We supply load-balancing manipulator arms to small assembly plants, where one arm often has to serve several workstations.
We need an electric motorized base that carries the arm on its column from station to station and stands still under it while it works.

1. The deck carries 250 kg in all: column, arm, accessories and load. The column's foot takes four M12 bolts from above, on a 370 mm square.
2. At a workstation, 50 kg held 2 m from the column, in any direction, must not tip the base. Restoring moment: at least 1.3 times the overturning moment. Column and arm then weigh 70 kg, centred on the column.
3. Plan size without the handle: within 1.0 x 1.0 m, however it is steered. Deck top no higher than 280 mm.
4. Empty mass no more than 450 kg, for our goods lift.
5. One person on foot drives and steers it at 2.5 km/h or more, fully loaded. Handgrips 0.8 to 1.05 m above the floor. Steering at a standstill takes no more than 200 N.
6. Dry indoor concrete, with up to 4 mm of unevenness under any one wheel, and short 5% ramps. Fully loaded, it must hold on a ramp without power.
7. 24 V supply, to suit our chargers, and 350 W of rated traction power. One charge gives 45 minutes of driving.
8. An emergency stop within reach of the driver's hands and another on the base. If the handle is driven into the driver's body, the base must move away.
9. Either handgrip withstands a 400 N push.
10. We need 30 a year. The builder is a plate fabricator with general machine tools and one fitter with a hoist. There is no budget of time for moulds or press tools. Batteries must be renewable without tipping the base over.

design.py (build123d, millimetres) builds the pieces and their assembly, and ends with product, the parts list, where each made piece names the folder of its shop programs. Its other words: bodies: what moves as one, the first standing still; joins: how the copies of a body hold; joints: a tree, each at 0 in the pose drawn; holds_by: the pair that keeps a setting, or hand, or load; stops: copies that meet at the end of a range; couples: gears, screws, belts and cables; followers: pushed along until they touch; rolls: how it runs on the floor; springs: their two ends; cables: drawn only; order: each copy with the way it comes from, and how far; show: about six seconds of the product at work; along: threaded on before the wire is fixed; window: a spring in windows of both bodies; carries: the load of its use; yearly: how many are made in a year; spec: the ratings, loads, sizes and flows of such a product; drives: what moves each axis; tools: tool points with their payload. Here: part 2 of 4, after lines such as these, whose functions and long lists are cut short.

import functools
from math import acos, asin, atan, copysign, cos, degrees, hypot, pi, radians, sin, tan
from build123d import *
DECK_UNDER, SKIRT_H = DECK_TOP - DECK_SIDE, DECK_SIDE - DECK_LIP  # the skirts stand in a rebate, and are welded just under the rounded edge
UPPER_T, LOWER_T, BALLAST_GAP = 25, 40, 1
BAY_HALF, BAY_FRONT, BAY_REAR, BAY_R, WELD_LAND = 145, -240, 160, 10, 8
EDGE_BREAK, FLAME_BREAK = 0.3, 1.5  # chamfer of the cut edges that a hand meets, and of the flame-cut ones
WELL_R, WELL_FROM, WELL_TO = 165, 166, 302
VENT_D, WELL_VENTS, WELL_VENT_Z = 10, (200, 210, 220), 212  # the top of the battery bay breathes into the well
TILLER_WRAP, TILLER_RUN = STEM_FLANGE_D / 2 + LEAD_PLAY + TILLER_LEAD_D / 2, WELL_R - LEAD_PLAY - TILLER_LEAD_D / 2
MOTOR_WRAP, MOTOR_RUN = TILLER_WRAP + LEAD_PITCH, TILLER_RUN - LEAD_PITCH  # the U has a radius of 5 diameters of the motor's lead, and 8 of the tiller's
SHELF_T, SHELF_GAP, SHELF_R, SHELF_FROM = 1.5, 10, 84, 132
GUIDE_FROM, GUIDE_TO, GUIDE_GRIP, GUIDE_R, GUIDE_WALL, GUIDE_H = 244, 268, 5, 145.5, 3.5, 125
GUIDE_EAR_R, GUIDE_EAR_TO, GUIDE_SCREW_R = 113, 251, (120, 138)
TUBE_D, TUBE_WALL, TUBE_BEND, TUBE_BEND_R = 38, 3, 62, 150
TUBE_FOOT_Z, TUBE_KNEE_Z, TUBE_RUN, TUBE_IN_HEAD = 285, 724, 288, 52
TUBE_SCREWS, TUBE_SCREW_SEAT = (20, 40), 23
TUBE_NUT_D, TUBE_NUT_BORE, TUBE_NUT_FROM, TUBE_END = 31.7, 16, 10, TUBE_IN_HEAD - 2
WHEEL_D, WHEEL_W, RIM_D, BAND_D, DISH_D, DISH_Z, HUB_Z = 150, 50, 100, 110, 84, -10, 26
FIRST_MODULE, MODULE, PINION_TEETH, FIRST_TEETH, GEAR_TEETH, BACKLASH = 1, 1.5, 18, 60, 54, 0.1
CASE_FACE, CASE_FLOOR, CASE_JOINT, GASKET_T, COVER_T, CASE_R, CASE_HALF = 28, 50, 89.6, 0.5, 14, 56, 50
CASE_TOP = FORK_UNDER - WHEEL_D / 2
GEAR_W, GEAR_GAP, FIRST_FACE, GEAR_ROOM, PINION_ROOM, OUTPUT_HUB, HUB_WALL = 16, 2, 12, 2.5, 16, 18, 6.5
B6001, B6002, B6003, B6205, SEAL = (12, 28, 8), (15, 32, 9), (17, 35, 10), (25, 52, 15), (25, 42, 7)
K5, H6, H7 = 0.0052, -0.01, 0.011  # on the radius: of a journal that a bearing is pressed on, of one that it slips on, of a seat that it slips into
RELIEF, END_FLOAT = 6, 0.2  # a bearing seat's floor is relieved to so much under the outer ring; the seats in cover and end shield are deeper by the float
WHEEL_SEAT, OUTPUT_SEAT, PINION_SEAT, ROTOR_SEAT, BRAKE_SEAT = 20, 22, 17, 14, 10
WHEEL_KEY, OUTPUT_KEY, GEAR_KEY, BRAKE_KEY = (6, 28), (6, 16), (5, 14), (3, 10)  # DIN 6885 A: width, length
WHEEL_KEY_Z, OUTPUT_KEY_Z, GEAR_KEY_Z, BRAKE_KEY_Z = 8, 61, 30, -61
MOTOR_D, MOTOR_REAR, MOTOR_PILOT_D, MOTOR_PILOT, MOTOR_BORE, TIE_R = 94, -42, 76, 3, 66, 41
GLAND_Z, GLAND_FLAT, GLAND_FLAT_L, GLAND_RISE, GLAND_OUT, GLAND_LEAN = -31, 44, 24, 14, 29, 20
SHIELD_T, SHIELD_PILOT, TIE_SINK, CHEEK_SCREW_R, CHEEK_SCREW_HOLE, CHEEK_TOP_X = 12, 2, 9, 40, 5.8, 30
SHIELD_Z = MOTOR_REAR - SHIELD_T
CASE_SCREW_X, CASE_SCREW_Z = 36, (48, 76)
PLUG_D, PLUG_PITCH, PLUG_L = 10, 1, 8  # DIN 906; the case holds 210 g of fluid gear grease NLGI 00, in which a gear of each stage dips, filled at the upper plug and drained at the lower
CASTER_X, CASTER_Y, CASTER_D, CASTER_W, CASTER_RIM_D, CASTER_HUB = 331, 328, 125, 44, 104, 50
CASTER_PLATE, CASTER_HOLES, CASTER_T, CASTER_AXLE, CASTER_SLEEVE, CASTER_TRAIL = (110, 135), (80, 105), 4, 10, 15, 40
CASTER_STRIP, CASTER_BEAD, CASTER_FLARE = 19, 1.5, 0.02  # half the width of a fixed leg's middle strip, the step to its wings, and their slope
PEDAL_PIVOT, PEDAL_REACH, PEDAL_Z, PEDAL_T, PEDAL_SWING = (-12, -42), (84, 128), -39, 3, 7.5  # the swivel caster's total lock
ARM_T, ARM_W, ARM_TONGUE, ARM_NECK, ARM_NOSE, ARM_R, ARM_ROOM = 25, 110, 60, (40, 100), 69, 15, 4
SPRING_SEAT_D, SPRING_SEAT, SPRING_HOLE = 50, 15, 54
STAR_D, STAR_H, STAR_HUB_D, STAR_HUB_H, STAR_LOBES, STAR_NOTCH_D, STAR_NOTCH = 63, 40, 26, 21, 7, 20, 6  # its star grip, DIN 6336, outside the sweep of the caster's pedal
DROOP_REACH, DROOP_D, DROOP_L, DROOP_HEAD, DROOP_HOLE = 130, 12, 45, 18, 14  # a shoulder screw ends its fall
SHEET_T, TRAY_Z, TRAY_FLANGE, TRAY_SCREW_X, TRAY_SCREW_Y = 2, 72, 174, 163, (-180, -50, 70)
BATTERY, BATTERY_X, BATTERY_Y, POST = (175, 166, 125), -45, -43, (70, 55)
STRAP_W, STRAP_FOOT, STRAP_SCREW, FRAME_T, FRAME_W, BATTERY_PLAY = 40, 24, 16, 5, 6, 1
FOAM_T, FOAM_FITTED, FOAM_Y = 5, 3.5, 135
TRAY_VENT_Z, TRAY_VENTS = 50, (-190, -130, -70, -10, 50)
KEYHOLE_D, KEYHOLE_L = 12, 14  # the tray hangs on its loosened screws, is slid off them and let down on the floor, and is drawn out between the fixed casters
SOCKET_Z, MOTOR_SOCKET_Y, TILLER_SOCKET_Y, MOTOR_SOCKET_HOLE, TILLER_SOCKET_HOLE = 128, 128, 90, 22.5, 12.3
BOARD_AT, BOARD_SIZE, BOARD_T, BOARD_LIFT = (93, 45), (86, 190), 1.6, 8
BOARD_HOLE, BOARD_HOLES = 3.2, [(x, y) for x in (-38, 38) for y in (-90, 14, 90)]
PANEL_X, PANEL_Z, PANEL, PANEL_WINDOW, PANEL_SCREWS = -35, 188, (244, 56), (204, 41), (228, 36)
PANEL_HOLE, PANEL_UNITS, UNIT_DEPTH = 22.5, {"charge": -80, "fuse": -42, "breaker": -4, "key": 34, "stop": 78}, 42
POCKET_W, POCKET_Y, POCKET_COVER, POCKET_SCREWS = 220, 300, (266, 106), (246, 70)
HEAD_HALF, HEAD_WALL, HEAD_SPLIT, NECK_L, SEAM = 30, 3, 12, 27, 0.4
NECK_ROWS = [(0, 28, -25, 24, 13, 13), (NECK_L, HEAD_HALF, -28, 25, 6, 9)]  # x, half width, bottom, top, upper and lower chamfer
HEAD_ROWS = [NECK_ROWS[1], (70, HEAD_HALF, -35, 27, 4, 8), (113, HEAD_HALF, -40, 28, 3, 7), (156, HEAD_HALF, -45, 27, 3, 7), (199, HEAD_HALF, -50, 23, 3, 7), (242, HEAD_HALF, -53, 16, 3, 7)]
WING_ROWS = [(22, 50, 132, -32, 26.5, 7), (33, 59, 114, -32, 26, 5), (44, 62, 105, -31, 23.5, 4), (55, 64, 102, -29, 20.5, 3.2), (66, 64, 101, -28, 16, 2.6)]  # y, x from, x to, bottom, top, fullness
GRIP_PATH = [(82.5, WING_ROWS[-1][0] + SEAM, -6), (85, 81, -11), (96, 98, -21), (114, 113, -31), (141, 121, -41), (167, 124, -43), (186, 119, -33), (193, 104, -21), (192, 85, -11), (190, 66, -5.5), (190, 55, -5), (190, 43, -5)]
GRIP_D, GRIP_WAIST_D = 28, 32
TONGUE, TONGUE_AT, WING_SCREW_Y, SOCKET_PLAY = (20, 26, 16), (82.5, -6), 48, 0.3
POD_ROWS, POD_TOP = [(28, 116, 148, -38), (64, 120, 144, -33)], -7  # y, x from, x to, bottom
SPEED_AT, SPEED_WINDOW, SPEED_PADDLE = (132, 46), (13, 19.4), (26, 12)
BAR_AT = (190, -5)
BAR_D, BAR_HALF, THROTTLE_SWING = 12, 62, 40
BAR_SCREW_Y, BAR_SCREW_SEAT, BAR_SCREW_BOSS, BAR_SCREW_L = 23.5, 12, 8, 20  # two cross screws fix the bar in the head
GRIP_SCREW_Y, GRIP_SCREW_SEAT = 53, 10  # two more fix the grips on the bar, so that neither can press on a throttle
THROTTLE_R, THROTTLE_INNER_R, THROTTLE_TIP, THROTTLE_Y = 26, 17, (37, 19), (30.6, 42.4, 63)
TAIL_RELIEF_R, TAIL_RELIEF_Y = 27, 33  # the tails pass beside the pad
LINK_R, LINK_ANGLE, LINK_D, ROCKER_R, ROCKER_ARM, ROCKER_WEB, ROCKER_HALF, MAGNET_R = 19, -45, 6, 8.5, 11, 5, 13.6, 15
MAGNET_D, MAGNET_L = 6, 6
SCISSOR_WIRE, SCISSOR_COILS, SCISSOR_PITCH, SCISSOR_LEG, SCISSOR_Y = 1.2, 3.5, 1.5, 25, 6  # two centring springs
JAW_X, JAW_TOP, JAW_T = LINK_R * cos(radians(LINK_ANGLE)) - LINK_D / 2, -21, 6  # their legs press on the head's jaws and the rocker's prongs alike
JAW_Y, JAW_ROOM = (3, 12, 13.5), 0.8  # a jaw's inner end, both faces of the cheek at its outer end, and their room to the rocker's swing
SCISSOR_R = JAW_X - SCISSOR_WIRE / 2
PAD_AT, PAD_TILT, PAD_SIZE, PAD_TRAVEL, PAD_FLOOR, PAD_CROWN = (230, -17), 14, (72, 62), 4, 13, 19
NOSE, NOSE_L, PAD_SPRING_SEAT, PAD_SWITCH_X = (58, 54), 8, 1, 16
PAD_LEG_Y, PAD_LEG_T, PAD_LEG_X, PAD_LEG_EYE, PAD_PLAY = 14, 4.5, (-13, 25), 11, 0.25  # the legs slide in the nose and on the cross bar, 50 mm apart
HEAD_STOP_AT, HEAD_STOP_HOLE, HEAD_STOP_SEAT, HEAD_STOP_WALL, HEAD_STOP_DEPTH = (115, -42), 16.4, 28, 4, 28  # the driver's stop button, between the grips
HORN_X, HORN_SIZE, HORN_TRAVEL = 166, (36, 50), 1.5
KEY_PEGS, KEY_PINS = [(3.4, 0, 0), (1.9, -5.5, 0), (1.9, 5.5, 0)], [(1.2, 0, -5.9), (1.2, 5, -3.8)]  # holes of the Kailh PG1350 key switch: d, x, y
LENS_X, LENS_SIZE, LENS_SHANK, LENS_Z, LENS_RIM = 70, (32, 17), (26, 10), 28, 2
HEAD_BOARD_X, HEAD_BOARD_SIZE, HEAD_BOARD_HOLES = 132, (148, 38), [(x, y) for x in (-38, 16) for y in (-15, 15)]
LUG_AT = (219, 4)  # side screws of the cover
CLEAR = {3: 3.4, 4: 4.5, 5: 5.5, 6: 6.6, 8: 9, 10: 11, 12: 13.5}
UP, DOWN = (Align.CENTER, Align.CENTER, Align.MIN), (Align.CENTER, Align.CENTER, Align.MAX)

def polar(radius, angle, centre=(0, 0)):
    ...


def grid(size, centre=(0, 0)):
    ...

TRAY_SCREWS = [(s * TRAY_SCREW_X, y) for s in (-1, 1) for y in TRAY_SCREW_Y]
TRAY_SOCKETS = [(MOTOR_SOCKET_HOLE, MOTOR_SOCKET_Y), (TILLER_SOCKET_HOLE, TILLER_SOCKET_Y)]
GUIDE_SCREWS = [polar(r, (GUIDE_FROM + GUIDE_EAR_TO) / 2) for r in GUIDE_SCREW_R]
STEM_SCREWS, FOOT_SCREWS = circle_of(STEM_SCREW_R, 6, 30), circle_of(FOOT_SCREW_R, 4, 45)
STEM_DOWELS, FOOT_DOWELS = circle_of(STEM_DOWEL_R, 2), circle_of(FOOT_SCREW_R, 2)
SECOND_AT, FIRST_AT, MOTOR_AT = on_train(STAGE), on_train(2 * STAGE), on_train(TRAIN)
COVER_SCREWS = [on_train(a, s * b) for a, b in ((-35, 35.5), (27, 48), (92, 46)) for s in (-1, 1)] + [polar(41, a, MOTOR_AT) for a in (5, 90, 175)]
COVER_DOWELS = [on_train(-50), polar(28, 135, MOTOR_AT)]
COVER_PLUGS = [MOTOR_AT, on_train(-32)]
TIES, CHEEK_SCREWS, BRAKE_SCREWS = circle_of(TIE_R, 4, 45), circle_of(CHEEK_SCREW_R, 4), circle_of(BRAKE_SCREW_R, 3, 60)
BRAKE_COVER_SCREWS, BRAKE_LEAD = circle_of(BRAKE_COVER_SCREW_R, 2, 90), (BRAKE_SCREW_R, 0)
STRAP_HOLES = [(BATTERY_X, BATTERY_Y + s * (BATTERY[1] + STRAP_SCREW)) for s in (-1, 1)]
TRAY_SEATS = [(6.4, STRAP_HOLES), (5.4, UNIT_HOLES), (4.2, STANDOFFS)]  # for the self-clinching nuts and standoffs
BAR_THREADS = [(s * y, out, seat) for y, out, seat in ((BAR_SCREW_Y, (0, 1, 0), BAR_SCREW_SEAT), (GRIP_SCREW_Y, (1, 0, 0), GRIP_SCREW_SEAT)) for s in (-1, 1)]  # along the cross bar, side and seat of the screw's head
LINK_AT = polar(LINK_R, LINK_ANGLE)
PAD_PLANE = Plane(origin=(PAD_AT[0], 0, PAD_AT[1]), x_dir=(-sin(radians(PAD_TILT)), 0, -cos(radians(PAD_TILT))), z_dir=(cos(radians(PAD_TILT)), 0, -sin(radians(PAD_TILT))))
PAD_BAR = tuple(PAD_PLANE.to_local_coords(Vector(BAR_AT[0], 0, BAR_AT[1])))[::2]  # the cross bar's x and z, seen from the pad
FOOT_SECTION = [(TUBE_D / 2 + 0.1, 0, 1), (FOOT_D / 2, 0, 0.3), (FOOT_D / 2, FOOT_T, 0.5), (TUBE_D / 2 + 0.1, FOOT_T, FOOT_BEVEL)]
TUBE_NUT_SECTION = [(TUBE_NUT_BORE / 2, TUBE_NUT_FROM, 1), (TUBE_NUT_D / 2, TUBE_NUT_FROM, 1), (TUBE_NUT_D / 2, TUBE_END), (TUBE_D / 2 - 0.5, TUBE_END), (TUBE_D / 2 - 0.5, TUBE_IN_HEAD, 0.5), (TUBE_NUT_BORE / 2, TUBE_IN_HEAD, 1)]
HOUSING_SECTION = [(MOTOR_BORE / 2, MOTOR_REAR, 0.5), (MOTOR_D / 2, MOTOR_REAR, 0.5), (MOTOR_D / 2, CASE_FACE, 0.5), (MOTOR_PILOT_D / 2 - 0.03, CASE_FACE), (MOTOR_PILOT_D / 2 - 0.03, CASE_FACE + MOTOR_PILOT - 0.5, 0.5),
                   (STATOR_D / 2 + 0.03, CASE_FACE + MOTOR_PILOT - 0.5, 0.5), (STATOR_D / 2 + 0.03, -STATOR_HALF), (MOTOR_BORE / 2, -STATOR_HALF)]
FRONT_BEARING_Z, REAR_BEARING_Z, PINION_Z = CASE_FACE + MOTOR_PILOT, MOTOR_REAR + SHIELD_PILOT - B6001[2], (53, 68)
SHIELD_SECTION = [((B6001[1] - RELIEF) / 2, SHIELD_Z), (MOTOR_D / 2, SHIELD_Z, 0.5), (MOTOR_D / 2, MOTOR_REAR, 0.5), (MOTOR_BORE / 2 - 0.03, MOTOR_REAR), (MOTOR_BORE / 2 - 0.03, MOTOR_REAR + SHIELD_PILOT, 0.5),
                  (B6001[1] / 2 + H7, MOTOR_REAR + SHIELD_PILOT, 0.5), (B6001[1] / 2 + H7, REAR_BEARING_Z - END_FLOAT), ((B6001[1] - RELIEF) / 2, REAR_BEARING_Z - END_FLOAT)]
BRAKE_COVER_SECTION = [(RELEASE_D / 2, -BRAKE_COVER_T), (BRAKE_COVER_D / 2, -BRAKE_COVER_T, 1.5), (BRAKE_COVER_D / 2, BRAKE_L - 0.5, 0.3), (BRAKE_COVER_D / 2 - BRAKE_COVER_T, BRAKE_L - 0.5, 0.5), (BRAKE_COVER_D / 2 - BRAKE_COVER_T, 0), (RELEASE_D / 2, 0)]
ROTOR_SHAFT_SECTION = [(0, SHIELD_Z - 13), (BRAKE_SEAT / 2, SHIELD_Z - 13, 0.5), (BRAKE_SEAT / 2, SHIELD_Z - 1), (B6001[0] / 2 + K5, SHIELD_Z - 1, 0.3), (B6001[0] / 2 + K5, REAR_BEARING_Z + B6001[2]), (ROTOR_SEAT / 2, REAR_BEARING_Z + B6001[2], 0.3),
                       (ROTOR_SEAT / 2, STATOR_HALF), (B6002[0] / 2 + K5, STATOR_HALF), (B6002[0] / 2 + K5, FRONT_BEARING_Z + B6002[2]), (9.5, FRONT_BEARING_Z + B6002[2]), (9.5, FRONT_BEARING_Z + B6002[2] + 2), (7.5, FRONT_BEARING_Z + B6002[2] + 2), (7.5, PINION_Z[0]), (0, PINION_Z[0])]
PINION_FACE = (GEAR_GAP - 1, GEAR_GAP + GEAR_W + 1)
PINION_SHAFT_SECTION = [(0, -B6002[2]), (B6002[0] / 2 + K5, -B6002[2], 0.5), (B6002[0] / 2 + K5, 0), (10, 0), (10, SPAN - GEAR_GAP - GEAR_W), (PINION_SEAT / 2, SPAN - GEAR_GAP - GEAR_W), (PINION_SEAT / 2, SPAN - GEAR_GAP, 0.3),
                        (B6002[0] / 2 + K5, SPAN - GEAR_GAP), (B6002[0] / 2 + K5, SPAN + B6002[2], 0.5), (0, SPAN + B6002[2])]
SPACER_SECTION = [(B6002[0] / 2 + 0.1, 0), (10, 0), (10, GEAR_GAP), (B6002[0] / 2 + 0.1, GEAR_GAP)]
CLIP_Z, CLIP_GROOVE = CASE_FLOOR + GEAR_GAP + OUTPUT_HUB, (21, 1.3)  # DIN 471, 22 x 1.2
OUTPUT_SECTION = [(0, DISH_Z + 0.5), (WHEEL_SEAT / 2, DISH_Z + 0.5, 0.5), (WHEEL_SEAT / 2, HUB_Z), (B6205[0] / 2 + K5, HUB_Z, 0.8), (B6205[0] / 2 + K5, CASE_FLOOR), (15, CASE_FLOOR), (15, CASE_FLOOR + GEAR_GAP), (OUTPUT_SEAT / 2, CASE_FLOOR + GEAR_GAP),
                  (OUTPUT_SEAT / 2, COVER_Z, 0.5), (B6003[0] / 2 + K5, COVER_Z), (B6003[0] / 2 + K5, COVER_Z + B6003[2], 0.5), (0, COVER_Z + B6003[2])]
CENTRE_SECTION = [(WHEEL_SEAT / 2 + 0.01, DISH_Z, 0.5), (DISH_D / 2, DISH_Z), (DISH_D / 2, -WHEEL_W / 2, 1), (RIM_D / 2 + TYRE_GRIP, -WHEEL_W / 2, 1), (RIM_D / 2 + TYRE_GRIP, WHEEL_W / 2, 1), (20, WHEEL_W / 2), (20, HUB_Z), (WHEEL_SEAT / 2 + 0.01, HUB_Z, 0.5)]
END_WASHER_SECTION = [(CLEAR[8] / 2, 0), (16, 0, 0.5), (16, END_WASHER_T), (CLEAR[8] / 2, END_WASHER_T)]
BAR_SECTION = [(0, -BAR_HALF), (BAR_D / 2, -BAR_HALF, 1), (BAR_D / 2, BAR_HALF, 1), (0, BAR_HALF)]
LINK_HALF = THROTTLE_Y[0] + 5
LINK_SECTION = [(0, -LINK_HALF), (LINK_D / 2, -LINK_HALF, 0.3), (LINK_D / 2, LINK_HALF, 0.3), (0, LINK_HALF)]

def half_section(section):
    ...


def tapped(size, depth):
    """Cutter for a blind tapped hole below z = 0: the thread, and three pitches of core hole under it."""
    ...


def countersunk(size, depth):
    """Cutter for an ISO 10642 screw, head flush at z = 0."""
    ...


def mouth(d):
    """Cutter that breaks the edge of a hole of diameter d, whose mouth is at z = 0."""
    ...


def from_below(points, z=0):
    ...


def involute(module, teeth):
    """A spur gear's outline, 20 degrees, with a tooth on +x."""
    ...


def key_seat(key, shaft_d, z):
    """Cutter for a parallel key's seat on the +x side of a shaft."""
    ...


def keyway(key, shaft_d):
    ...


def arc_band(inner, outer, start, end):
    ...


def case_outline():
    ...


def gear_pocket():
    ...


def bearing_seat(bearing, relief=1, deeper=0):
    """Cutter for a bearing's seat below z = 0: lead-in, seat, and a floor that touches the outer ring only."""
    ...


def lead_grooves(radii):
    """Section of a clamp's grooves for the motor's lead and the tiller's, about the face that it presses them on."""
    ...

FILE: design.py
def make_lead_guide():
    """Presses both leads up against the teardrop plate, and takes them down the well's wall in a chute.."""
    outside = WELL_R - 0.6
    with BuildPart() as guide:
        extrude(arc_band(GUIDE_R, outside, GUIDE_FROM, GUIDE_TO), amount=GUIDE_H, dir=(0, 0, -1))
        extrude(arc_band(GUIDE_EAR_R, GUIDE_R + 1, GUIDE_FROM, GUIDE_EAR_TO), amount=SHELF_GAP, dir=(0, 0, -1))
        extrude(arc_band(GUIDE_R + GUIDE_WALL, WELL_R, GUIDE_FROM + GUIDE_GRIP, GUIDE_TO - 1.2), amount=GUIDE_H, dir=(0, 0, -1), mode=Mode.SUBTRACT)
        with BuildSketch(Plane.XY.offset(-2 * SHELF_GAP)):
            add(arc_band(GUIDE_R + GUIDE_WALL, WELL_R, GUIDE_FROM + 1.2, GUIDE_FROM + 2 * GUIDE_GRIP))
        extrude(amount=GUIDE_H, dir=(0, 0, -1), mode=Mode.SUBTRACT)
        revolve(Plane.XZ * lead_grooves((MOTOR_RUN, TILLER_RUN)), Axis.Z, mode=Mode.SUBTRACT)
        with Locations(*GUIDE_SCREWS):
            Hole(CLEAR[4] / 2)
    return guide.part


def make_tiller_tube():
    rise, slope = TUBE_KNEE_Z - TUBE_FOOT_Z, 90 - TUBE_BEND
    neck = Location((0, 0, rise), (0, -slope, 0)) * Location((TUBE_RUN, 0, 0))
    with BuildPart() as tube:
        with BuildLine(Plane.XZ) as path:
            FilletPolyline((0, 0), (0, rise), polar(TUBE_RUN + TUBE_END, slope, (0, rise)), radius=TUBE_BEND_R)
        with BuildSketch():
            Circle(TUBE_D / 2)
            Circle(TUBE_D / 2 - TUBE_WALL, mode=Mode.SUBTRACT)
        sweep(path=path.line)
        with Locations(*[neck * Location((x, 0, -TUBE_D / 2)) for x in TUBE_SCREWS]):
            Hole(CLEAR[6] / 2, 2 * TUBE_WALL)
    return tube.part


def make_tube_nut():
    """Gives the head's two screws their thread, and the tube's end a smooth mouth for the lead.."""
    with BuildPart() as nut:
        revolve(half_section(TUBE_NUT_SECTION), Axis.Z)
        with Locations(*[Location((TUBE_NUT_D / 2, 0, z), (0, 90, 0)) for z in TUBE_SCREWS]):
            Hole(6 / 2, TUBE_NUT_D / 2)
    return nut.part


def make_tiller_foot():
    with BuildPart() as foot:
        revolve(half_section(FOOT_SECTION), Axis.Z)
        with Locations(*FOOT_SCREWS):
            Hole(CLEAR[6] / 2)
        with Locations(*FOOT_DOWELS):
            Hole(5.05 / 2)
    return foot.part


# ================================================================ drive
def make_gearcase():
    with BuildPart() as case:
        with BuildSketch(Plane.XY.offset(CASE_FACE)):
            add(case_outline())
        extrude(amount=CASE_JOINT - CASE_FACE, dir=(0, 0, 1))
        chamfer(case.edges().filter_by(Plane.XY), EDGE_BREAK)
        with BuildSketch(Plane.XY.offset(CASE_FLOOR)):
            add(gear_pocket())
        extrude(amount=CASE_JOINT - CASE_FLOOR, mode=Mode.SUBTRACT)
        with Locations((*FIRST_AT, CASE_FLOOR), (*SECOND_AT, CASE_FLOOR)):
            add(bearing_seat(B6002), mode=Mode.SUBTRACT)
        with Locations((0, 0, CASE_FLOOR)):
            Cylinder(B6205[1] / 2 + H7, B6205[2], align=DOWN, mode=Mode.SUBTRACT)
            Cone(B6205[1] / 2 + H7, B6205[1] / 2 + 0.4, 0.4, align=DOWN, mode=Mode.SUBTRACT)
            Hole(SEAL[1] / 2)
        with Locations((*MOTOR_AT, CASE_FACE)):
            Cylinder(MOTOR_PILOT_D / 2, MOTOR_PILOT, align=UP, mode=Mode.SUBTRACT)
            Hole((B6002[1] - RELIEF) / 2)
        with Locations(*from_below([MOTOR_AT], FRONT_BEARING_Z)):
            add(bearing_seat(B6002), mode=Mode.SUBTRACT)
        with Locations(*from_below([(MOTOR_AT[0] + x, MOTOR_AT[1] + y) for x, y in TIES], CASE_FACE)):
            add(tapped(4, 9), mode=Mode.SUBTRACT)
        with Locations(*[(*p, CASE_JOINT) for p in COVER_SCREWS]):
            add(tapped(5, 13), mode=Mode.SUBTRACT)
        with Locations(*[(*p, CASE_JOINT) for p in COVER_DOWELS]):
            Hole(5 / 2, 10)
        with Locations(*[Location((MOTOR_AT[0] + s * CASE_SCREW_X, CASE_TOP, z), (-90, 0, 0)) for s in (-1, 1) for z in CASE_SCREW_Z]):
            add(tapped(8, 17), mode=Mode.SUBTRACT)
    return case.part


def make_gearcase_cover():
    with BuildPart() as cover:
        extrude(case_outline(), amount=COVER_T, dir=(0, 0, 1))
        chamfer(cover.edges().filter_by(Plane.XY), EDGE_BREAK)
        with Locations(*from_below([FIRST_AT, SECOND_AT])):
            add(bearing_seat(B6002, deeper=END_FLOAT), mode=Mode.SUBTRACT)
        with Locations(*from_below([(0, 0)])):
            add(bearing_seat(B6003, deeper=END_FLOAT), mode=Mode.SUBTRACT)
        with Locations(*[(*p, COVER_T) for p in COVER_SCREWS]):
            CounterBoreHole(CLEAR[5] / 2, 9.5 / 2, 5.5)
            add(mouth(9.5), mode=Mode.SUBTRACT)
        with Locations(*COVER_DOWELS):
            Hole(5.05 / 2)
        with Locations(*COVER_PLUGS):
            Hole(PLUG_D / 2)
    return cover.part


def make_gasket():
    with BuildPart() as gasket:
        with BuildSketch():
            add(case_outline())
            add(gear_pocket(), mode=Mode.SUBTRACT)
            with Locations(*COVER_SCREWS, *COVER_DOWELS):
                Circle(CLEAR[5] / 2, mode=Mode.SUBTRACT)
        extrude(amount=GASKET_T, dir=(0, 0, 1))
    return gasket.part


def make_motor_housing():
    with BuildPart() as housing:
        revolve(half_section(HOUSING_SECTION), Axis.Z)
        with Locations(*TIES):
            Hole(CLEAR[4] / 2)
        with Locations((GLAND_FLAT, 0, MOTOR_REAR)):
            Box(10, MOTOR_D, GLAND_FLAT_L, align=(Align.MIN, Align.CENTER, Align.MIN), mode=Mode.SUBTRACT)
        with Locations(Location((GLAND_FLAT, 0, GLAND_Z), (0, 90, 0))):
            Hole(16 / 2, 15)  # M16 x 1.5 for the gland
    return housing.part


def make_end_shield():
    with BuildPart() as shield:
        revolve(half_section(SHIELD_SECTION), Axis.Z)
        with Locations(*from_below(TIES, SHIELD_Z)):
            CounterBoreHole(CLEAR[4] / 2, 7.5 / 2, TIE_SINK)
        for size, points in ((5, CHEEK_SCREWS), (3, BRAKE_SCREWS), (5, [BRAKE_LEAD])):
            with Locations(*points):
                Hole(size / 2)
    return shield.part


def make_brake_cover():
    with BuildPart() as cover:
        revolve(half_section(BRAKE_COVER_SECTION), Axis.Z)
        with Locations(*BRAKE_COVER_SCREWS):
            Hole(CLEAR[3] / 2)
    return cover.part


def make_rotor_shaft():
    with BuildPart() as shaft:
        revolve(half_section(ROTOR_SHAFT_SECTION), Axis.Z)
        extrude(involute(FIRST_MODULE, PINION_TEETH).moved(Pos(Z=PINION_Z[0])), amount=PINION_Z[1] - PINION_Z[0], dir=(0, 0, 1))
        add(key_seat(BRAKE_KEY, BRAKE_SEAT, BRAKE_KEY_Z), mode=Mode.SUBTRACT)
    return shaft.part


def make_pinion_shaft():
    """Serves both middle stages, turned end for end."""
    with BuildPart() as shaft:
        revolve(half_section(PINION_SHAFT_SECTION), Axis.Z)
        extrude(involute(MODULE, PINION_TEETH).moved(Pos(Z=PINION_FACE[0])), amount=PINION_FACE[1] - PINION_FACE[0], dir=(0, 0, 1))
        add(key_seat(GEAR_KEY, PINION_SEAT, GEAR_KEY_Z), mode=Mode.SUBTRACT)
    return shaft.part


def spur_gear(module, teeth, face, bore, key, hub=GEAR_W):
    with BuildPart() as gear:
        extrude(involute(module, teeth), amount=face, dir=(0, 0, 1))
        Cylinder(bore / 2 + HUB_WALL, hub, align=UP)
        Hole(bore / 2 + 0.01)
        with Locations((0, 0, hub), Location((0, 0, 0), (180, 0, 0))):
            Cone(bore / 2 + 0.01, bore / 2 + 0.5, 0.5, align=DOWN, mode=Mode.SUBTRACT)
        add(keyway(key, bore), mode=Mode.SUBTRACT)
    return gear.part


def make_first_gear():
    return spur_gear(FIRST_MODULE, FIRST_TEETH, FIRST_FACE, PINION_SEAT, GEAR_KEY)


def make_second_gear():
    return spur_gear(MODULE, GEAR_TEETH, GEAR_W, PINION_SEAT, GEAR_KEY)


def make_output_gear():
    return spur_gear(MODULE, GEAR_TEETH, GEAR_W, OUTPUT_SEAT, OUTPUT_KEY, OUTPUT_HUB)


def make_gear_spacer():
    with BuildPart() as spacer:
        revolve(half_section(SPACER_SECTION), Axis.Z)
    return spacer.part


def make_output_shaft():
    with BuildPart() as shaft:
        revolve(half_section(OUTPUT_SECTION), Axis.Z)
        add(sleeve(CLIP_GROOVE[0], OUTPUT_SEAT + 1, CLIP_Z, CLIP_Z + CLIP_GROOVE[1]), mode=Mode.SUBTRACT)
        add([key_seat(WHEEL_KEY, WHEEL_SEAT, WHEEL_KEY_Z), key_seat(OUTPUT_KEY, OUTPUT_SEAT, OUTPUT_KEY_Z)], mode=Mode.SUBTRACT)
        with Locations(*from_below([(0, 0)], DISH_Z + 0.5)):
            add(tapped(8, 18), mode=Mode.SUBTRACT)
    return shaft.part


def make_wheel_centre():
    with BuildPart() as centre:
        revolve(half_section(CENTRE_SECTION), Axis.Z)
        add(keyway(WHEEL_KEY, WHEEL_SEAT), mode=Mode.SUBTRACT)
    return centre.part


def make_end_washer():
    with BuildPart() as washer:
        revolve(half_section(END_WASHER_SECTION), Axis.Z)
    return washer.part


# ================================================================ tray and panel
def keyhole():
    with BuildSketch() as hole:
        SlotCenterPoint((0, KEYHOLE_L / 2), (0, 0), CLEAR[6])
        with Locations((0, KEYHOLE_L)):
            Circle(KEYHOLE_D / 2)
    return hole.sketch


def long_edges(cut_faces):
    """Where these cut faces meet the two sides of the sheet."""
    return [edge for face in cut_faces for edge in face.edges() if edge.length > SHEET_T + 0.01]


def make_tray():
    t, depth, length, middle = SHEET_T, DECK_UNDER - TRAY_Z, BAY_REAR - BAY_FRONT, (BAY_REAR + BAY_FRONT) / 2
    side, end = BAY_HALF + t / 2, length / 2 + 2.5 * t
    with BuildPart() as ends:
        with BuildSketch(Plane.YZ):
            with BuildLine():
                FilletPolyline((middle - end, depth - 1), (middle - end, t / 2), (middle + end, t / 2), (middle + end, depth - 1), radius=1.5 * t)
            trace(line_width=t)
        extrude(amount=BAY_HALF - 2 * t, both=True)
        chamfer(long_edges(ends.faces().filter_by(Axis.X) + ends.faces().group_by(Axis.Z)[-1]), EDGE_BREAK)
    with BuildPart() as tray:
        with BuildSketch(Plane.XZ.offset(-middle)):
            with BuildLine():
                FilletPolyline((-TRAY_FLANGE, depth - t / 2), (-side, depth - t / 2), (-side, t / 2), (side, t / 2), (side, depth - t / 2), (TRAY_FLANGE, depth - t / 2), radius=1.5 * t)
            trace(line_width=t)
        extrude(amount=length / 2, both=True)
        chamfer(long_edges(tray.faces().filter_by(Axis.Y) + tray.faces().group_by(Axis.X)[0] + tray.faces().group_by(Axis.X)[-1]), EDGE_BREAK)
        add(ends.part)
        with BuildSketch(Plane.XY.offset(depth)):
            with Locations(*TRAY_SCREWS):
                add(keyhole())
        extrude(amount=-t, mode=Mode.SUBTRACT)
        for d, points in TRAY_SEATS:
            with Locations(*points):
                Hole(d / 2)
        with Locations(*[Location((0, y, TRAY_VENT_Z), (0, 90, 0)) for y in TRAY_VENTS]):
            Hole(VENT_D / 2)
        chamfer(tray.edges(Select.LAST).filter_by(GeomType.CIRCLE), EDGE_BREAK)
        for d, y in TRAY_SOCKETS:
            with Locations(Location((BAY_HALF + t, y, SOCKET_Z - TRAY_Z), (0, 90, 0))):
                Hole(d / 2, t)
    return tray.part


def make_battery_frame():
    """Lies on the tray's floor and keeps both batteries from sliding."""
    with BuildPart() as frame:
        with BuildSketch():
            RectangleRounded(BATTERY[0] + 2 * (FRAME_W + BATTERY_PLAY), 2 * (BATTERY[1] + STRAP_FOOT), 5)
            RectangleRounded(BATTERY[0] + 2 * BATTERY_PLAY, 2 * (BATTERY[1] + BATTERY_PLAY), 3, mode=Mode.SUBTRACT)
            with Locations(*[(0, y - BATTERY_Y) for x, y in STRAP_HOLES]):
                Circle(CLEAR[5] / 2, mode=Mode.SUBTRACT)
        extrude(amount=FRAME_T)
    return frame.part


def make_battery_strap():
    t, leg, top = SHEET_T, BATTERY[1] + BATTERY_PLAY + SHEET_T / 2, BATTERY[2] + FOAM_FITTED - FRAME_T + SHEET_T / 2
    with BuildPart() as strap:
        with BuildSketch(Plane.YZ):
            with BuildLine():
                FilletPolyline((-BATTERY[1] - STRAP_FOOT, t / 2), (-leg, t / 2), (-leg, top), (leg, top), (leg, t / 2), (BATTERY[1] + STRAP_FOOT, t / 2), radius=1.5 * t)
            trace(line_width=t)
        extrude(amount=STRAP_W / 2, both=True)
        with Locations(*[(0, y - BATTERY_Y) for x, y in STRAP_HOLES]):
            Hole(CLEAR[5] / 2)
    return strap.part


def make_panel():
    with BuildPart() as panel:
        with BuildSketch():
            RectangleRounded(*PANEL, 4)
            with Locations(*[(x, 0) for x in PANEL_UNITS.values()]):
                Circle(PANEL_HOLE / 2, mode=Mode.SUBTRACT)
            with Locations(*grid(PANEL_SCREWS)):
                Circle(CLEAR[5] / 2, mode=Mode.SUBTRACT)
        extrude(amount=SHEET_T)
    return panel.part

def make_pocket_cover():
    with BuildPart() as cover:
        with BuildSketch():
            RectangleRounded(*POCKET_COVER, 4)
            with Locations(*grid(POCKET_SCREWS)):
                Circle(CLEAR[6] / 2, mode=Mode.SUBTRACT)
        extrude(amount=SHEET_T)
    return cover.part


def bare_board(size, holes):
    """holes: d, x, y."""
    with BuildPart() as board:
        with BuildSketch():
            Rectangle(*size)
            for d, *at in holes:
                with Locations(tuple(at)):
                    Circle(d / 2, mode=Mode.SUBTRACT)
        extrude(amount=BOARD_T)
    return board.part


def make_wheel_board():
    return bare_board(BOARD_SIZE, [(BOARD_HOLE, *p) for p in BOARD_HOLES])


def make_head_board():
    return bare_board(HEAD_BOARD_SIZE, [(BOARD_HOLE, *p) for p in HEAD_BOARD_HOLES] + [(d, HORN_X - HEAD_BOARD_X + x, y) for d, x, y in KEY_PEGS + KEY_PINS])


# ================================================================ control head
def head_section(x, half, bottom, top, upper, lower):
    corners = [(half, bottom + lower), (half, top - upper), (half - upper, top), (upper - half, top), (-half, top - upper), (-half, bottom + lower), (lower - half, bottom), (half - lower, bottom)]
    face = Face(Wire.make_polygon([(x, y, z) for y, z in corners]))
    return face.fillet_2d(2.5, face.vertices())


def oval(plane, width, height, fullness):
    """A closed section between an ellipse (2) and a rounded rectangle (5)."""
    full = lambda v: copysign(abs(v) ** (2 / fullness), v)
    points = [plane.from_local_coords((width / 2 * full(cos(a)), height / 2 * full(sin(a)))) for a in (2 * pi * (k + 0.5) / 24 for k in range(24))]
    return Face(Wire([Edge.make_spline(points, periodic=True)]))


def across(y, x=0, z=0):
    """A plane square to the head's y, whose own x and y are the head's x and z."""
    return Plane(origin=(x, y, z), x_dir=(1, 0, 0), z_dir=(0, -1, 0))


@functools.cache
def head_skin():
    with BuildPart() as skin:
        for side in (-1, 1):
            loft([oval(across(side * y, (x0 + x1) / 2, (z0 + z1) / 2), x1 - x0, z1 - z0, n) for y, x0, x1, z0, z1, n in WING_ROWS])
        loft([head_section(*row) for row in HEAD_ROWS])
        loft([head_section(*row) for row in NECK_ROWS], ruled=True)
        split(bisect_by=PAD_PLANE, keep=Keep.BOTTOM)
    return skin.part


@functools.cache
def head_shell():
    """The skin, hollowed, with the socket of the tube and those of the grips."""
    w = HEAD_WALL
    rows = [(x, half - w, bottom + w, top - w, upper, lower) for x, half, bottom, top, upper, lower in HEAD_ROWS]
    with BuildPart() as room:
        loft([head_section(*row) for row in rows])
        split(bisect_by=PAD_PLANE.offset(-w), keep=Keep.BOTTOM)
        split(bisect_by=Plane.YZ.offset(TUBE_IN_HEAD + w), keep=Keep.TOP)
    with BuildPart() as shell:
        add(head_skin())
        add(room.part, mode=Mode.SUBTRACT)
        with Locations(Plane.YZ * Pos(0, SOCKET_PLAY)):  # the screws draw the tube down into the socket's floor
            Cylinder(TUBE_D / 2 + SOCKET_PLAY, TUBE_IN_HEAD, align=UP, mode=Mode.SUBTRACT)
            Cone(TUBE_D / 2 + SOCKET_PLAY + 1, TUBE_D / 2 + SOCKET_PLAY, 1, align=UP, mode=Mode.SUBTRACT)
        with Locations(Plane.YZ):
            Cylinder(TILLER_SOCKET_HOLE / 2, TUBE_IN_HEAD + 2 * w, align=UP, mode=Mode.SUBTRACT)
        with Locations(*[(TONGUE_AT[0], s * WING_ROWS[-1][0], TONGUE_AT[1]) for s in (-1, 1)]):
            Box(TONGUE[0] + 2 * SOCKET_PLAY, 2 * TONGUE[1] + 1, TONGUE[2] + 2 * SOCKET_PLAY, mode=Mode.SUBTRACT)
    return shell.part


def cover_zone(start):
    return Solid.make_box(300, 200, 50, Plane(origin=(start, -100, HEAD_SPLIT)))


def speed_pod(side):
    with BuildPart() as pod:
        loft([oval(across(side * y, (x0 + x1) / 2, (z0 + POD_TOP) / 2 + 2), x1 - x0, POD_TOP - z0 + 4, 5) for y, x0, x1, z0 in POD_ROWS])
        split(bisect_by=Plane.XY.offset(POD_TOP), keep=Keep.BOTTOM)
    return pod.part


def spring_jaws():
    """Stand on the head's floor under the cross bar; their tops lead the springs' legs in, and a cheek at each end keeps the legs on them."""
    inner, cheek, outer = JAW_Y
    with BuildPart() as jaws:
        with BuildSketch(across(0, *BAR_AT)):
            Polygon((JAW_X, -50), (JAW_X + JAW_T, -50), (JAW_X + JAW_T, JAW_TOP), (JAW_X + 1, JAW_TOP), (JAW_X, JAW_TOP - 1), align=None)
            mirror(about=Plane.YZ)
        extrude(amount=outer, both=True)
        for side in (-1, 1):
            with BuildSketch(across(side * cheek, *BAR_AT)):
                with Locations((0, JAW_TOP)):
                    Rectangle(2 * (JAW_X + JAW_T), 50 + JAW_TOP, align=(Align.CENTER, Align.MAX))
                Circle(LINK_R + LINK_D / 2 + JAW_ROOM, mode=Mode.SUBTRACT)
            extrude(amount=outer - cheek, dir=(0, side, 0))
        with Locations(across(0, *BAR_AT)):
            Cylinder(LINK_R + ROCKER_ARM / 2 + JAW_ROOM, 2 * (ROCKER_WEB + JAW_ROOM), mode=Mode.SUBTRACT)
            Box(60, 120, 2 * inner, mode=Mode.SUBTRACT)  # way for the pad switch's leads
        add(head_skin(), mode=Mode.INTERSECT)
    return jaws.part


def make_head_body():
    bar_x, bar_z = BAR_AT
    inner = HEAD_HALF - HEAD_WALL
    with BuildPart() as body:
        add(head_shell())
        add(cover_zone(NECK_L - SEAM), mode=Mode.SUBTRACT)
        for side in (-1, 1):  # pods of the speed switches
            add(speed_pod(side))
            with Locations((SPEED_AT[0], side * SPEED_AT[1], POD_TOP)):
                Box(*SPEED_WINDOW, 20, align=DOWN, mode=Mode.SUBTRACT)
            with Locations((SPEED_AT[0], side * SPEED_AT[1], POD_TOP - 2)):  # room for the switch's legs to snap out
                Box(SPEED_WINDOW[0], SPEED_WINDOW[1] + 3.6, 18, align=DOWN, mode=Mode.SUBTRACT)
            with Locations((SPEED_AT[0], side * HEAD_HALF, POD_TOP - 10)):
                Box(12, 16, 10, align=DOWN, mode=Mode.SUBTRACT)
        with BuildSketch(PAD_PLANE):  # nose that guides the pad
            RectangleRounded(*NOSE, 6)
        extrude(amount=NOSE_L)
        with BuildSketch(PAD_PLANE.offset(NOSE_L)):  # slots for its legs
            with Locations(*[(sum(PAD_LEG_X) / 2, s * (PAD_LEG_Y + PAD_LEG_T / 2)) for s in (-1, 1)]):
                Rectangle(PAD_LEG_X[1] - PAD_LEG_X[0] + 2 * PAD_PLAY, PAD_LEG_T + 2 * PAD_PLAY)
        extrude(amount=-NOSE_L - HEAD_WALL - 1, mode=Mode.SUBTRACT)
        with Locations(PAD_PLANE.offset(NOSE_L)):
            Hole(PAD_SPRING[0] / 2 + 1, NOSE_L - PAD_SPRING_SEAT)
            with Locations((PAD_SWITCH_X, 0)):
                CounterBoreHole(10.4 / 2, 15 / 2, 2, NOSE_L + HEAD_WALL + 1)
        for side in (-1, 1):  # bosses that guide the legs' ends sideways
            with BuildSketch(across(side * (PAD_LEG_Y + PAD_LEG_T + PAD_PLAY), bar_x, bar_z)):
                Circle(BAR_D / 2 + HEAD_WALL)
            extrude(amount=inner + 1 - PAD_LEG_Y - PAD_LEG_T, dir=(0, side, 0))
            with Locations((bar_x, side * BAR_SCREW_Y, bar_z)):
                Cylinder(BAR_SCREW_BOSS / 2, BAR_SCREW_SEAT, align=UP)
                Hole(CLEAR[3] / 2, BAR_SCREW_SEAT)
        with BuildSketch(across(0, bar_x, bar_z)):  # cross bar, and the arcs that stop the link rod
            Circle(BAR_D / 2 + 0.15)
            add(arc_band(LINK_R - LINK_D / 2 - 0.5, LINK_R + LINK_D / 2 + 0.5, LINK_ANGLE - THROTTLE_SWING, LINK_ANGLE + THROTTLE_SWING))
            with Locations(*[polar(LINK_R, LINK_ANGLE + s * (THROTTLE_SWING - 1.4)) for s in (-1, 1)]):
                Circle(LINK_D / 2 + 0.5)
        extrude(amount=HEAD_HALF + 1, both=True, mode=Mode.SUBTRACT)
        add(spring_jaws())
        with Locations((HEAD_STOP_AT[0], 0, HEAD_STOP_AT[1])):  # flat seat of the stop button
            Cylinder(HEAD_STOP_SEAT / 2, HEAD_STOP_WALL + 1, align=UP)
        with Locations((HEAD_STOP_AT[0], 0, HEAD_STOP_AT[1] + HEAD_STOP_WALL + 4)):
            CounterBoreHole(HEAD_STOP_HOLE / 2, HEAD_STOP_SEAT / 2 - 2, 4, HEAD_STOP_WALL + 4)
        for x, y in HEAD_BOARD_HOLES:  # brackets of the board, which also rib the walls
            with Locations((HEAD_BOARD_X + x, copysign((inner + 1 + abs(y) - 4) / 2, y), HEAD_SPLIT)):
                Box(8, inner + 1 - abs(y) + 4, 22, align=DOWN)
            with Locations((HEAD_BOARD_X + x, y, HEAD_SPLIT)):
                Hole(2.3 / 2, 9)
        for x in TUBE_SCREWS:
            with Locations(*from_below([(x, 0)], -35)):
                CounterBoreHole(8.2 / 2, 13 / 2, 35 - TUBE_SCREW_SEAT, 20)
        with Locations(*from_below([(TONGUE_AT[0], s * WING_SCREW_Y) for s in (-1, 1)], -35)):
            CounterBoreHole(CLEAR[4] / 2, 8 / 2, 12.5, 50)
        with Locations(*[Location((LUG_AT[0], s * HEAD_HALF, LUG_AT[1]), (-90 * s, 0, 0)) for s in (-1, 1)]):
            add(countersunk(3, HEAD_WALL + 0.5), mode=Mode.SUBTRACT)
    return body.part


def make_head_cover():
    inner = HEAD_HALF - HEAD_WALL - 0.1
    with BuildPart() as cover:
        add(head_shell())
        add(cover_zone(NECK_L + SEAM), mode=Mode.INTERSECT)
        with BuildSketch(Plane.XY.offset(HEAD_SPLIT)):
            with Locations((HORN_X, 0)):
                RectangleRounded(HORN_SIZE[0] + 0.6, HORN_SIZE[1] + 0.6, 2.3)
        extrude(amount=30, mode=Mode.SUBTRACT)
        with BuildSketch(Plane.XY.offset(LENS_Z)):  # raised seat of the lens
            with Locations((LENS_X, 0)):
                Ellipse(LENS_SIZE[0] / 2 + 1, LENS_SIZE[1] / 2 + 1)
        extrude(amount=-HEAD_WALL)
        with BuildSketch(Plane.XY.offset(LENS_Z)):
            with Locations((LENS_X, 0)):
                SlotOverall(LENS_SHANK[0] + 0.3, LENS_SHANK[1] + 0.3)
        extrude(amount=-8, mode=Mode.SUBTRACT)
        for side in (-1, 1):  # lugs for the side screws, and the holes of four inserts
            with Locations((LUG_AT[0], side * (inner - 3.5), LUG_AT[1] - 5)):
                Box(10, 7, 19, align=UP)
            with Locations(Location((LUG_AT[0], side * inner, LUG_AT[1]), (90, 0, 0))):
                Hole(4 / 2, 8)
            with Locations((TONGUE_AT[0], side * WING_SCREW_Y, HEAD_SPLIT)):
                Hole(5 / 2, 7)
    return cover.part


def grip(side):
    """One loop, from its root in the head's wing round to the cross bar. side: 1 left, -1 right."""
    y, x0, x1, z0, z1, fullness = WING_ROWS[-1]
    points = [(px, side * py, pz) for px, py, pz in GRIP_PATH]
    path, count = Edge.make_spline(points, tangents=[(0, side, 0), (0, -side, 0)]), 22
    sections, up = [], Vector(0, 0, 1)
    for k in range(count + 1):
        f = k / count
        way = path.tangent_at(f)
        up = (up - way * up.dot(way)).normalized()
        root, waist = max(0, 1 - f / 0.35) ** 1.5, max(0, min(1, (0.75 - f) / 0.4))
        d = GRIP_D + (GRIP_WAIST_D - GRIP_D) * waist
        sections.append(oval(Plane(origin=path.position_at(f), x_dir=up.cross(way), z_dir=way), d + (x1 - x0 - d) * root, d + (z1 - z0 - d) * root, 2 + (fullness - 2) * root))
    with BuildPart() as loop:
        loft(sections)
        with Locations((TONGUE_AT[0], side * (y - TONGUE[1] / 2 + 1), TONGUE_AT[1])):
            Box(TONGUE[0], TONGUE[1] + 2, TONGUE[2])
        chamfer(loop.faces().filter_by(Plane.XZ).sort_by(lambda face: abs(face.center().Y))[0].edges(), 1)
        with Locations((TONGUE_AT[0], side * WING_SCREW_Y, TONGUE_AT[1])):
            Hole(CLEAR[4] / 2, TONGUE[2])
        with Locations(across(0, *BAR_AT)):
            Hole(BAR_D / 2 + 0.15, BAR_HALF + 0.3)
        with Locations(Location((BAR_AT[0] + GRIP_D / 2, side * GRIP_SCREW_Y, BAR_AT[1]), (0, 90, 0))):  # on the driver's side
            CounterBoreHole(CLEAR[3] / 2, 6.2 / 2, GRIP_D / 2 - GRIP_SCREW_SEAT, GRIP_D / 2 - GRIP_SCREW_SEAT + BAR_SCREW_L + 1)
    return loop.part


def make_left_grip():
    return grip(1)


def make_right_grip():
    return grip(-1)


def thumb_wing(y, less, drop):
    """Section of a throttle's wing: a hook round the grip that runs out in a tail, and drops toward the wing's end."""
    outer, inner, tip = THROTTLE_R - less - drop, THROTTLE_INNER_R + less - drop / 2, 3.8 - less
    tip_x, tip_z = tail = (THROTTLE_TIP[0] - drop, THROTTLE_TIP[1] - 2 * drop)
    middle, half = (outer + inner) / 2, (outer - inner) / 2
    with BuildSketch(across(y)) as section:
        with BuildLine():
            CenterArc((0, 0), outer, 90, 170)
            ThreePointArc(polar(outer, 260), polar(half, 350, polar(middle, 260)), polar(inner, 260))
            CenterArc((0, 0), inner, 260, -170)
            TangentArc((0, inner), polar(tip, -100, tail), tangent=(1, 0))
            ThreePointArc(polar(tip, -100, tail), (tip_x + tip, tip_z), polar(tip, 80, tail))
            TangentArc((0, outer), polar(tip, 80, tail), tangent=(1, 0))
        make_face()
    return section.sketch


def throttle(side):
    """A thumb wing that turns on the cross bar, about its own origin."""
    outer, (y0, y1, y2) = THROTTLE_R, THROTTLE_Y
    with BuildPart() as wing:
        loft([thumb_wing(side * y, less, drop) for y, less, drop in ((y0, 0.6, 0), (y1, 0, 0), (y2 - 10, 0, 0.7), (y2 - 4, 0.6, 1.6), (y2, 2, 2.4))])
        with BuildSketch(across(side * TAIL_RELIEF_Y)):
            Circle(2 * outer)
            Circle(TAIL_RELIEF_R, mode=Mode.SUBTRACT)
        extrude(amount=TAIL_RELIEF_Y, dir=(0, -side, 0), mode=Mode.SUBTRACT)
        with BuildSketch(across(side * y0)):
            Circle(outer - 2)
        extrude(amount=y1 - y0, dir=(0, side, 0))
        with Locations(across(0)):
            Hole(BAR_D / 2 + 0.2)
            with Locations(LINK_AT):
                Hole(LINK_D / 2 + 0.15, LINK_HALF)
        with Locations(Location((LINK_AT[0], side * y1, LINK_AT[1]), (-90 * side, 0, 0))):
            CounterBoreHole(CLEAR[3] / 2, 6.2 / 2, 3.3, y1 - y0)
    return wing.part


def make_left_throttle():
    return throttle(1)


def make_right_throttle():
    return throttle(-1)


def make_rocker():
    """Turns with the throttles and carries their magnet. The link rod is one prong for the centring springs, and its own the other.."""
    with BuildPart() as rocker:
        with BuildSketch(across(0)):
            for s in (-1, 1):
                SlotCenterPoint((s * LINK_AT[0] / 2, LINK_AT[1] / 2), (0, 0), ROCKER_ARM)
            Rectangle(9, MAGNET_R, align=(Align.CENTER, Align.MIN))
        extrude(amount=ROCKER_WEB, both=True)
        with BuildSketch(across(0)):
            Circle(ROCKER_R)
            with Locations((-LINK_AT[0], LINK_AT[1])):
                Circle(LINK_D / 2)
        extrude(amount=ROCKER_HALF, both=True)
        with Locations(across(0)):
            Hole(BAR_D / 2 + 0.2)
            with Locations(LINK_AT):
                Hole(LINK_D / 2 + 0.15)
        with Locations((0, 0, MAGNET_R)):
            Hole(MAGNET_D / 2 + 0.15, MAGNET_L)
    return rocker.part


def make_cross_bar():
    with BuildPart() as bar:
        revolve(half_section(BAR_SECTION), Axis.Z)
        with Locations(*[Plane(origin=(0, 0, z), z_dir=out) for z, out, _ in BAR_THREADS]):
            Hole(3 / 2)
    return bar.part


def make_link_rod():
    with BuildPart() as rod:
        revolve(half_section(LINK_SECTION), Axis.Z)
        with Locations((0, 0, LINK_HALF), *from_below([(0, 0)], -LINK_HALF)):
            add(tapped(3, 8), mode=Mode.SUBTRACT)
    return rod.part


def pad_leg():
    """Drawn along the pad's z, and across it. The end of its slot rests on the cross bar; the link rod swings in its window."""
    (top, bottom), (bar_x, bar_z), play = PAD_LEG_X, PAD_BAR, 0.15
    middle = -LINK_ANGLE - PAD_TILT
    with BuildSketch() as leg:
        Polygon((PAD_FLOOR + 1, top), (PAD_FLOOR + 1, bottom), (bar_z + 4, bottom), (bar_z - PAD_LEG_EYE, bar_x + PAD_LEG_EYE / 2), (bar_z - PAD_LEG_EYE, top), align=None)
        fillet([v for v in leg.vertices() if v.X < 0], 5)
        with Locations((bar_z + play + PAD_TRAVEL / 2 + 0.5, bar_x)):
            SlotCenterToCenter(PAD_TRAVEL + 1, BAR_D + 2 * play, mode=Mode.SUBTRACT)
        with Locations((bar_z, bar_x), (bar_z + PAD_TRAVEL, bar_x)):
            SlotArc(Edge.make_three_point_arc(*[polar(LINK_R, middle + s * THROTTLE_SWING) for s in (-1, 0, 1)]), LINK_D + 2, mode=Mode.SUBTRACT)
    return leg.sketch


def make_belly_pad():
    """The anti-crush pad: pressed, it sends the base away from the operator."""
    height, width = PAD_SIZE
    with BuildPart() as pad:
        for z, less in ((PAD_TRAVEL, 0), (10, 0), (15, 3), (PAD_CROWN, 14)):
            with BuildSketch(Plane.XY.offset(z)):
                RectangleRounded(height - 1.5 * less, width - less, 10 + less / 4)
        loft()
        with BuildSketch():
            RectangleRounded(NOSE[0] + 0.8, NOSE[1] + 0.8, 6.4)
        extrude(amount=PAD_FLOOR, mode=Mode.SUBTRACT)
        for y in (PAD_LEG_Y, -PAD_LEG_Y - PAD_LEG_T):
            extrude(Plane.ZX.offset(y) * pad_leg(), amount=PAD_LEG_T, dir=(0, 1, 0))
    return pad.part


def make_horn_key():
    with BuildPart() as key:
        with BuildSketch(Plane.XY.offset(21)):
            RectangleRounded(*HORN_SIZE, 2)
        extrude(amount=10)
        split(bisect_by=Plane(origin=(0, 0, 28.5), z_dir=(tan(radians(4)), 0, 1)), keep=Keep.BOTTOM)
        fillet(key.faces().sort_by(Axis.Z)[-1].edges(), 1.2)
        with Locations(*[(s * (HORN_SIZE[0] / 2 - 2.5), 0, 19.7) for s in (-1, 1)]):
            Box(10, 20, 1.4, align=UP)  # ears keep it under the cover
        with Locations((0, 0, 21)):
            Box(4.92, 9.92, 3, align=UP, mode=Mode.SUBTRACT)  # grips the key switch's stem
    return key.part


def make_lens():
    """A dome in a raised rim."""
    a, b = LENS_SIZE[0] / 2, LENS_SIZE[1] / 2
    with BuildPart() as lens:
        with BuildSketch():
            Ellipse(a, b)
        extrude(amount=1.8)
        with BuildSketch(Plane.XY.offset(1)):
            Ellipse(a - LENS_RIM, b - LENS_RIM)
        extrude(amount=1, mode=Mode.SUBTRACT)
        for z, less in ((0.8, 0.6), (2.2, 1.4), (3, 3.4)):
            with BuildSketch(Plane.XY.offset(z)):
                Ellipse(a - LENS_RIM - less, b - LENS_RIM - less)
        loft()
        with BuildSketch():
            SlotOverall(*LENS_SHANK)
        extrude(amount=-10)
    return lens.part


PAD_SPRING = (11, 1, PAD_FLOOR - PAD_SPRING_SEAT)  # outside, wire, fitted length
ARM_SPRING = (48, 6, LOWER_T + UPPER_T - ARM_T + SPRING_SEAT)


def coil(outer, wire, length):
    with BuildPart() as spring:
        Cylinder(outer / 2, length, align=UP)
        Hole(outer / 2 - wire)
    return spring.part


def make_throttle_spring():
    """A scissor spring about z, its legs along -y. Whichever way the throttles turn, a prong winds it up while a jaw holds the other leg.."""
    height = SCISSOR_COILS * SCISSOR_PITCH
    with BuildPart() as spring:
        with BuildLine() as path:
            coils = Helix(SCISSOR_PITCH, height, SCISSOR_R)
            Line(coils @ 0 - (0, SCISSOR_LEG), coils @ 0)
            Line(coils @ 1, coils @ 1 - (0, SCISSOR_LEG))
        with BuildSketch(Plane(path.wire() @ 0, z_dir=path.wire() % 0)):
            Circle(SCISSOR_WIRE / 2)
        sweep(path=path.wire())
    return spring.part


def make_arm_spring():
    return coil(*ARM_SPRING)


def make_pad_spring():
    return coil(*PAD_SPRING)


# ================================================================ bought parts
def sleeve(bore, outside, z0, z1):
    return Solid.revolve(half_section([(bore / 2, z0), (outside / 2, z0), (outside / 2, z1), (bore / 2, z1)]), 360, Axis.Z)


def turned(section):
    with BuildPart() as part:
        revolve(half_section(section), Axis.Z)
    return part.part


@functools.cache
def screw(kind, d, length):
    """kind: "cap" ISO 4762, "button" ISO 7380, "sunk" ISO 10642, "hex" ISO 4017, "tapping" ISO 7049."""
    cap, key = {3: (5.5, 2.5), 4: (7, 3), 5: (8.5, 4), 6: (10, 5), 8: (13, 6), 10: (16, 8), 12: (18, 10)}[round(d)]
    heads = {"cap": [(d / 2, 0), (cap / 2, 0), (cap / 2, d, d / 10), (0, d)],
             "button": [(d / 2, 0), (0.875 * d, 0), (0.875 * d, 0.1 * d), (0.7 * d, 0.36 * d), (0.4 * d, 0.55 * d), (0, 0.55 * d)],
             "sunk": [(d / 2, -0.62 * d), (1.12 * d, 0), (0, 0)], "hex": [(d / 2, 0), (0, 0)],
             "tapping": [(d / 2, 0), (cap / 2, 0), (cap / 2, 2.4, 0.9), (0, 2.4)]}
    with BuildPart() as part:
        revolve(half_section([(0, -length), (d / 2, -length, d / 10), *heads[kind]]), Axis.Z)
        if kind == "hex":
            add(hexagon(cap, 0.64 * d))
        else:
            with BuildSketch(Plane.XY.offset(heads[kind][-1][1])):
                RegularPolygon((key if kind == "cap" else 0.8 * key) / 2, 6, major_radius=False)
            extrude(amount=-(0.55 if kind == "cap" else 0.35) * d, mode=Mode.SUBTRACT)
    return part.part


def hexagon(flats, height, bore=0):
    with BuildPart() as part:
        with BuildSketch():
            RegularPolygon(flats / 2, 6, major_radius=False)
        extrude(amount=height)
        revolve(half_section([(bore / 2, 0), (0.58 * flats, 0), (0.58 * flats, height, 0.08 * flats), (bore / 2, height)]), Axis.Z, mode=Mode.INTERSECT)
    return part.part


def lock_nut():
    with BuildPart() as nut:
        add(hexagon(16, 8.4, CASTER_AXLE))
        revolve(half_section([(CASTER_AXLE / 2, 8.4), (7.3, 8.4), (7.3, 11.4, 1), (CASTER_AXLE / 2, 11.4)]), Axis.Z)
    return nut.part


def races(bearing):
    bore, outside, width = bearing
    depth = 0.16 * (outside - bore)
    inner = turned([(bore / 2, 0, 0.3), (bore / 2 + depth, 0), (bore / 2 + depth, width), (bore / 2, width, 0.3)])
    return inner, turned([(bore / 2 + depth + 0.2, 0), (outside / 2, 0, 0.3), (outside / 2, width, 0.3), (bore / 2 + depth + 0.2, width)])


def circlip():
    with BuildPart() as clip:
        extrude(arc_band(CLIP_GROOVE[0] / 2, 13.5, 190, 530), amount=1.2, dir=(0, 0, 1))
    return clip.part


def parallel_key(key):
    with BuildPart() as part:
        with BuildSketch(Plane.YZ):
            SlotOverall(key[1], key[0], rotation=90)
        extrude(amount=key[0])
    return part.part


def dowel(d, length):
    return turned([(0, 0), (d / 2, 0, 0.5), (d / 2, length, 0.5), (0, length)])


def tyre(bore, outside, width):
    with BuildPart() as part:
        add(sleeve(bore, outside, -width / 2, width / 2))
        fillet(part.edges().filter_by(GeomType.CIRCLE).group_by(SortBy.RADIUS)[-1], 6)
    return part.part


def caster_centre():
    w, rim = CASTER_W / 2, CASTER_RIM_D / 2
    half = [(CASTER_SLEEVE / 2 + 0.05, CASTER_HUB / 2 - 0.3), (12, CASTER_HUB / 2 - 0.3), (12, w - 1), (21, w - 1), (21, w), (24, w), (26, 10), (rim - 8, 10), (rim - 5, w), (rim, w)]
    return turned(half + [(r, -z) for r, z in half[::-1]])


def caster_plate():
    with BuildPart() as plate:
        with BuildSketch():
            RectangleRounded(*CASTER_PLATE, 10)
            with Locations(*grid(CASTER_HOLES)):
                Circle(CLEAR[10] / 2, mode=Mode.SUBTRACT)
        extrude(amount=-CASTER_T)
    return plate.part


def caster_leg(top, trail, reach, bead=0, flare=0):
    """A pressed leg on the +x side: a flat middle strip, and two wings that step out by `bead` and flare toward the plate."""
    axle, inside, strip = CASTER_D / 2 - DECK_UNDER, CASTER_HUB / 2, CASTER_STRIP
    with BuildPart() as leg:
        with BuildSketch(Plane.YZ):
            with BuildLine():
                Polyline((trail - strip, axle), (-reach, top - 14), (-reach, top), (reach, top), (reach, top - 14), (trail + strip, axle))
                CenterArc((trail, axle), strip, 180, 180)
            make_face()
            with Locations((trail, axle)):
                Circle(CASTER_AXLE / 2 + 0.05, mode=Mode.SUBTRACT)
        extrude(amount=CASTER_PLATE[0] / 2, dir=(1, 0, 0))
        with BuildSketch():
            wing = [(inside, strip), (inside + bead, strip + 2), (inside + bead + flare * 80, strip + 80)]
            line = [(x, trail - y) for x, y in wing[::-1]] + [(x, trail + y) for x, y in wing]
            Polygon(*[(x + CASTER_T - 1, y) for x, y in line], *line[::-1], align=None)
        extrude(amount=-DECK_UNDER, mode=Mode.INTERSECT)
    return leg.part


def fixed_bracket():
    with BuildPart() as bracket:
        add(caster_leg(-CASTER_T, 0, 64, CASTER_BEAD, CASTER_FLARE))
        mirror(about=Plane.YZ)
        add(caster_plate())
    return bracket.part


def swivel_plate():
    with BuildPart() as plate:
        add(caster_plate())
        add(sleeve(0, 60, -12, -CASTER_T))
        add(sleeve(0, 40, -17, -12))
        add(sleeve(0, 60, -21, -17))
    return plate.part


def swivel_fork():
    with BuildPart() as fork:
        add(caster_leg(-22, -CASTER_TRAIL, 26))
        with Locations(Location((CASTER_OUTSIDE, *PEDAL_PIVOT), (0, 90, 0))):
            add(turned([(0, 0), (4, 0), (4, PEDAL_T + 0.4), (6, PEDAL_T + 0.4), (6, PEDAL_T + 2.4, 1), (0, PEDAL_T + 2.4)]))
        mirror(about=Plane.YZ)
        add(sleeve(0, 82, -25, -21.1))
        add(sleeve(60.2, 82, -21.1, -12.1))
        add(sleeve(40.2, 60.2, -16.9, -12.1))
    return fork.part


def swivel_pedal():
    """Trodden down, it latches, presses on the tread and locks the swivel."""
    (y, z), (near, far), inside = PEDAL_PIVOT, PEDAL_REACH, CASTER_OUTSIDE + 0.2
    with BuildPart() as pedal:
        with BuildSketch(Plane.YZ.offset(inside)):
            SlotCenterPoint(((y + 8 - far) / 2, z), (y, z), 16)
            with Locations(PEDAL_PIVOT):
                Circle(4.1, mode=Mode.SUBTRACT)
        extrude(amount=PEDAL_T)
        mirror(about=Plane.YZ)
        with Locations((0, -(near + far - 4) / 2, PEDAL_Z)):
            Box(2 * inside + PEDAL_T, far - 4 - near, PEDAL_T, align=UP)
    return pedal.part


def shoulder_screw():
    with BuildPart() as part:
        revolve(half_section([(0, -DROOP_L - 16), (5, -DROOP_L - 16, 1), (5, -DROOP_L), (DROOP_D / 2, -DROOP_L), (DROOP_D / 2, 0), (DROOP_HEAD / 2, 0), (DROOP_HEAD / 2, 9, 0.8), (0, 9)]), Axis.Z)
        add(hexagon(6, 5).moved(Pos(Z=4.5)), mode=Mode.SUBTRACT)
    return part.part


def star_screw(d, length):
    with BuildPart() as part:
        revolve(half_section([(0, -length), (d / 2, -length, d / 10), (d / 2, 0), (STAR_HUB_D / 2, 0), (STAR_HUB_D / 2, STAR_HUB_H), (STAR_D / 2, STAR_HUB_H, 3), (STAR_D / 2, STAR_H, 3), (0, STAR_H)]), Axis.Z)
        with PolarLocations((STAR_D + STAR_NOTCH_D) / 2 - STAR_NOTCH, STAR_LOBES):
            Hole(STAR_NOTCH_D / 2)
    return part.part
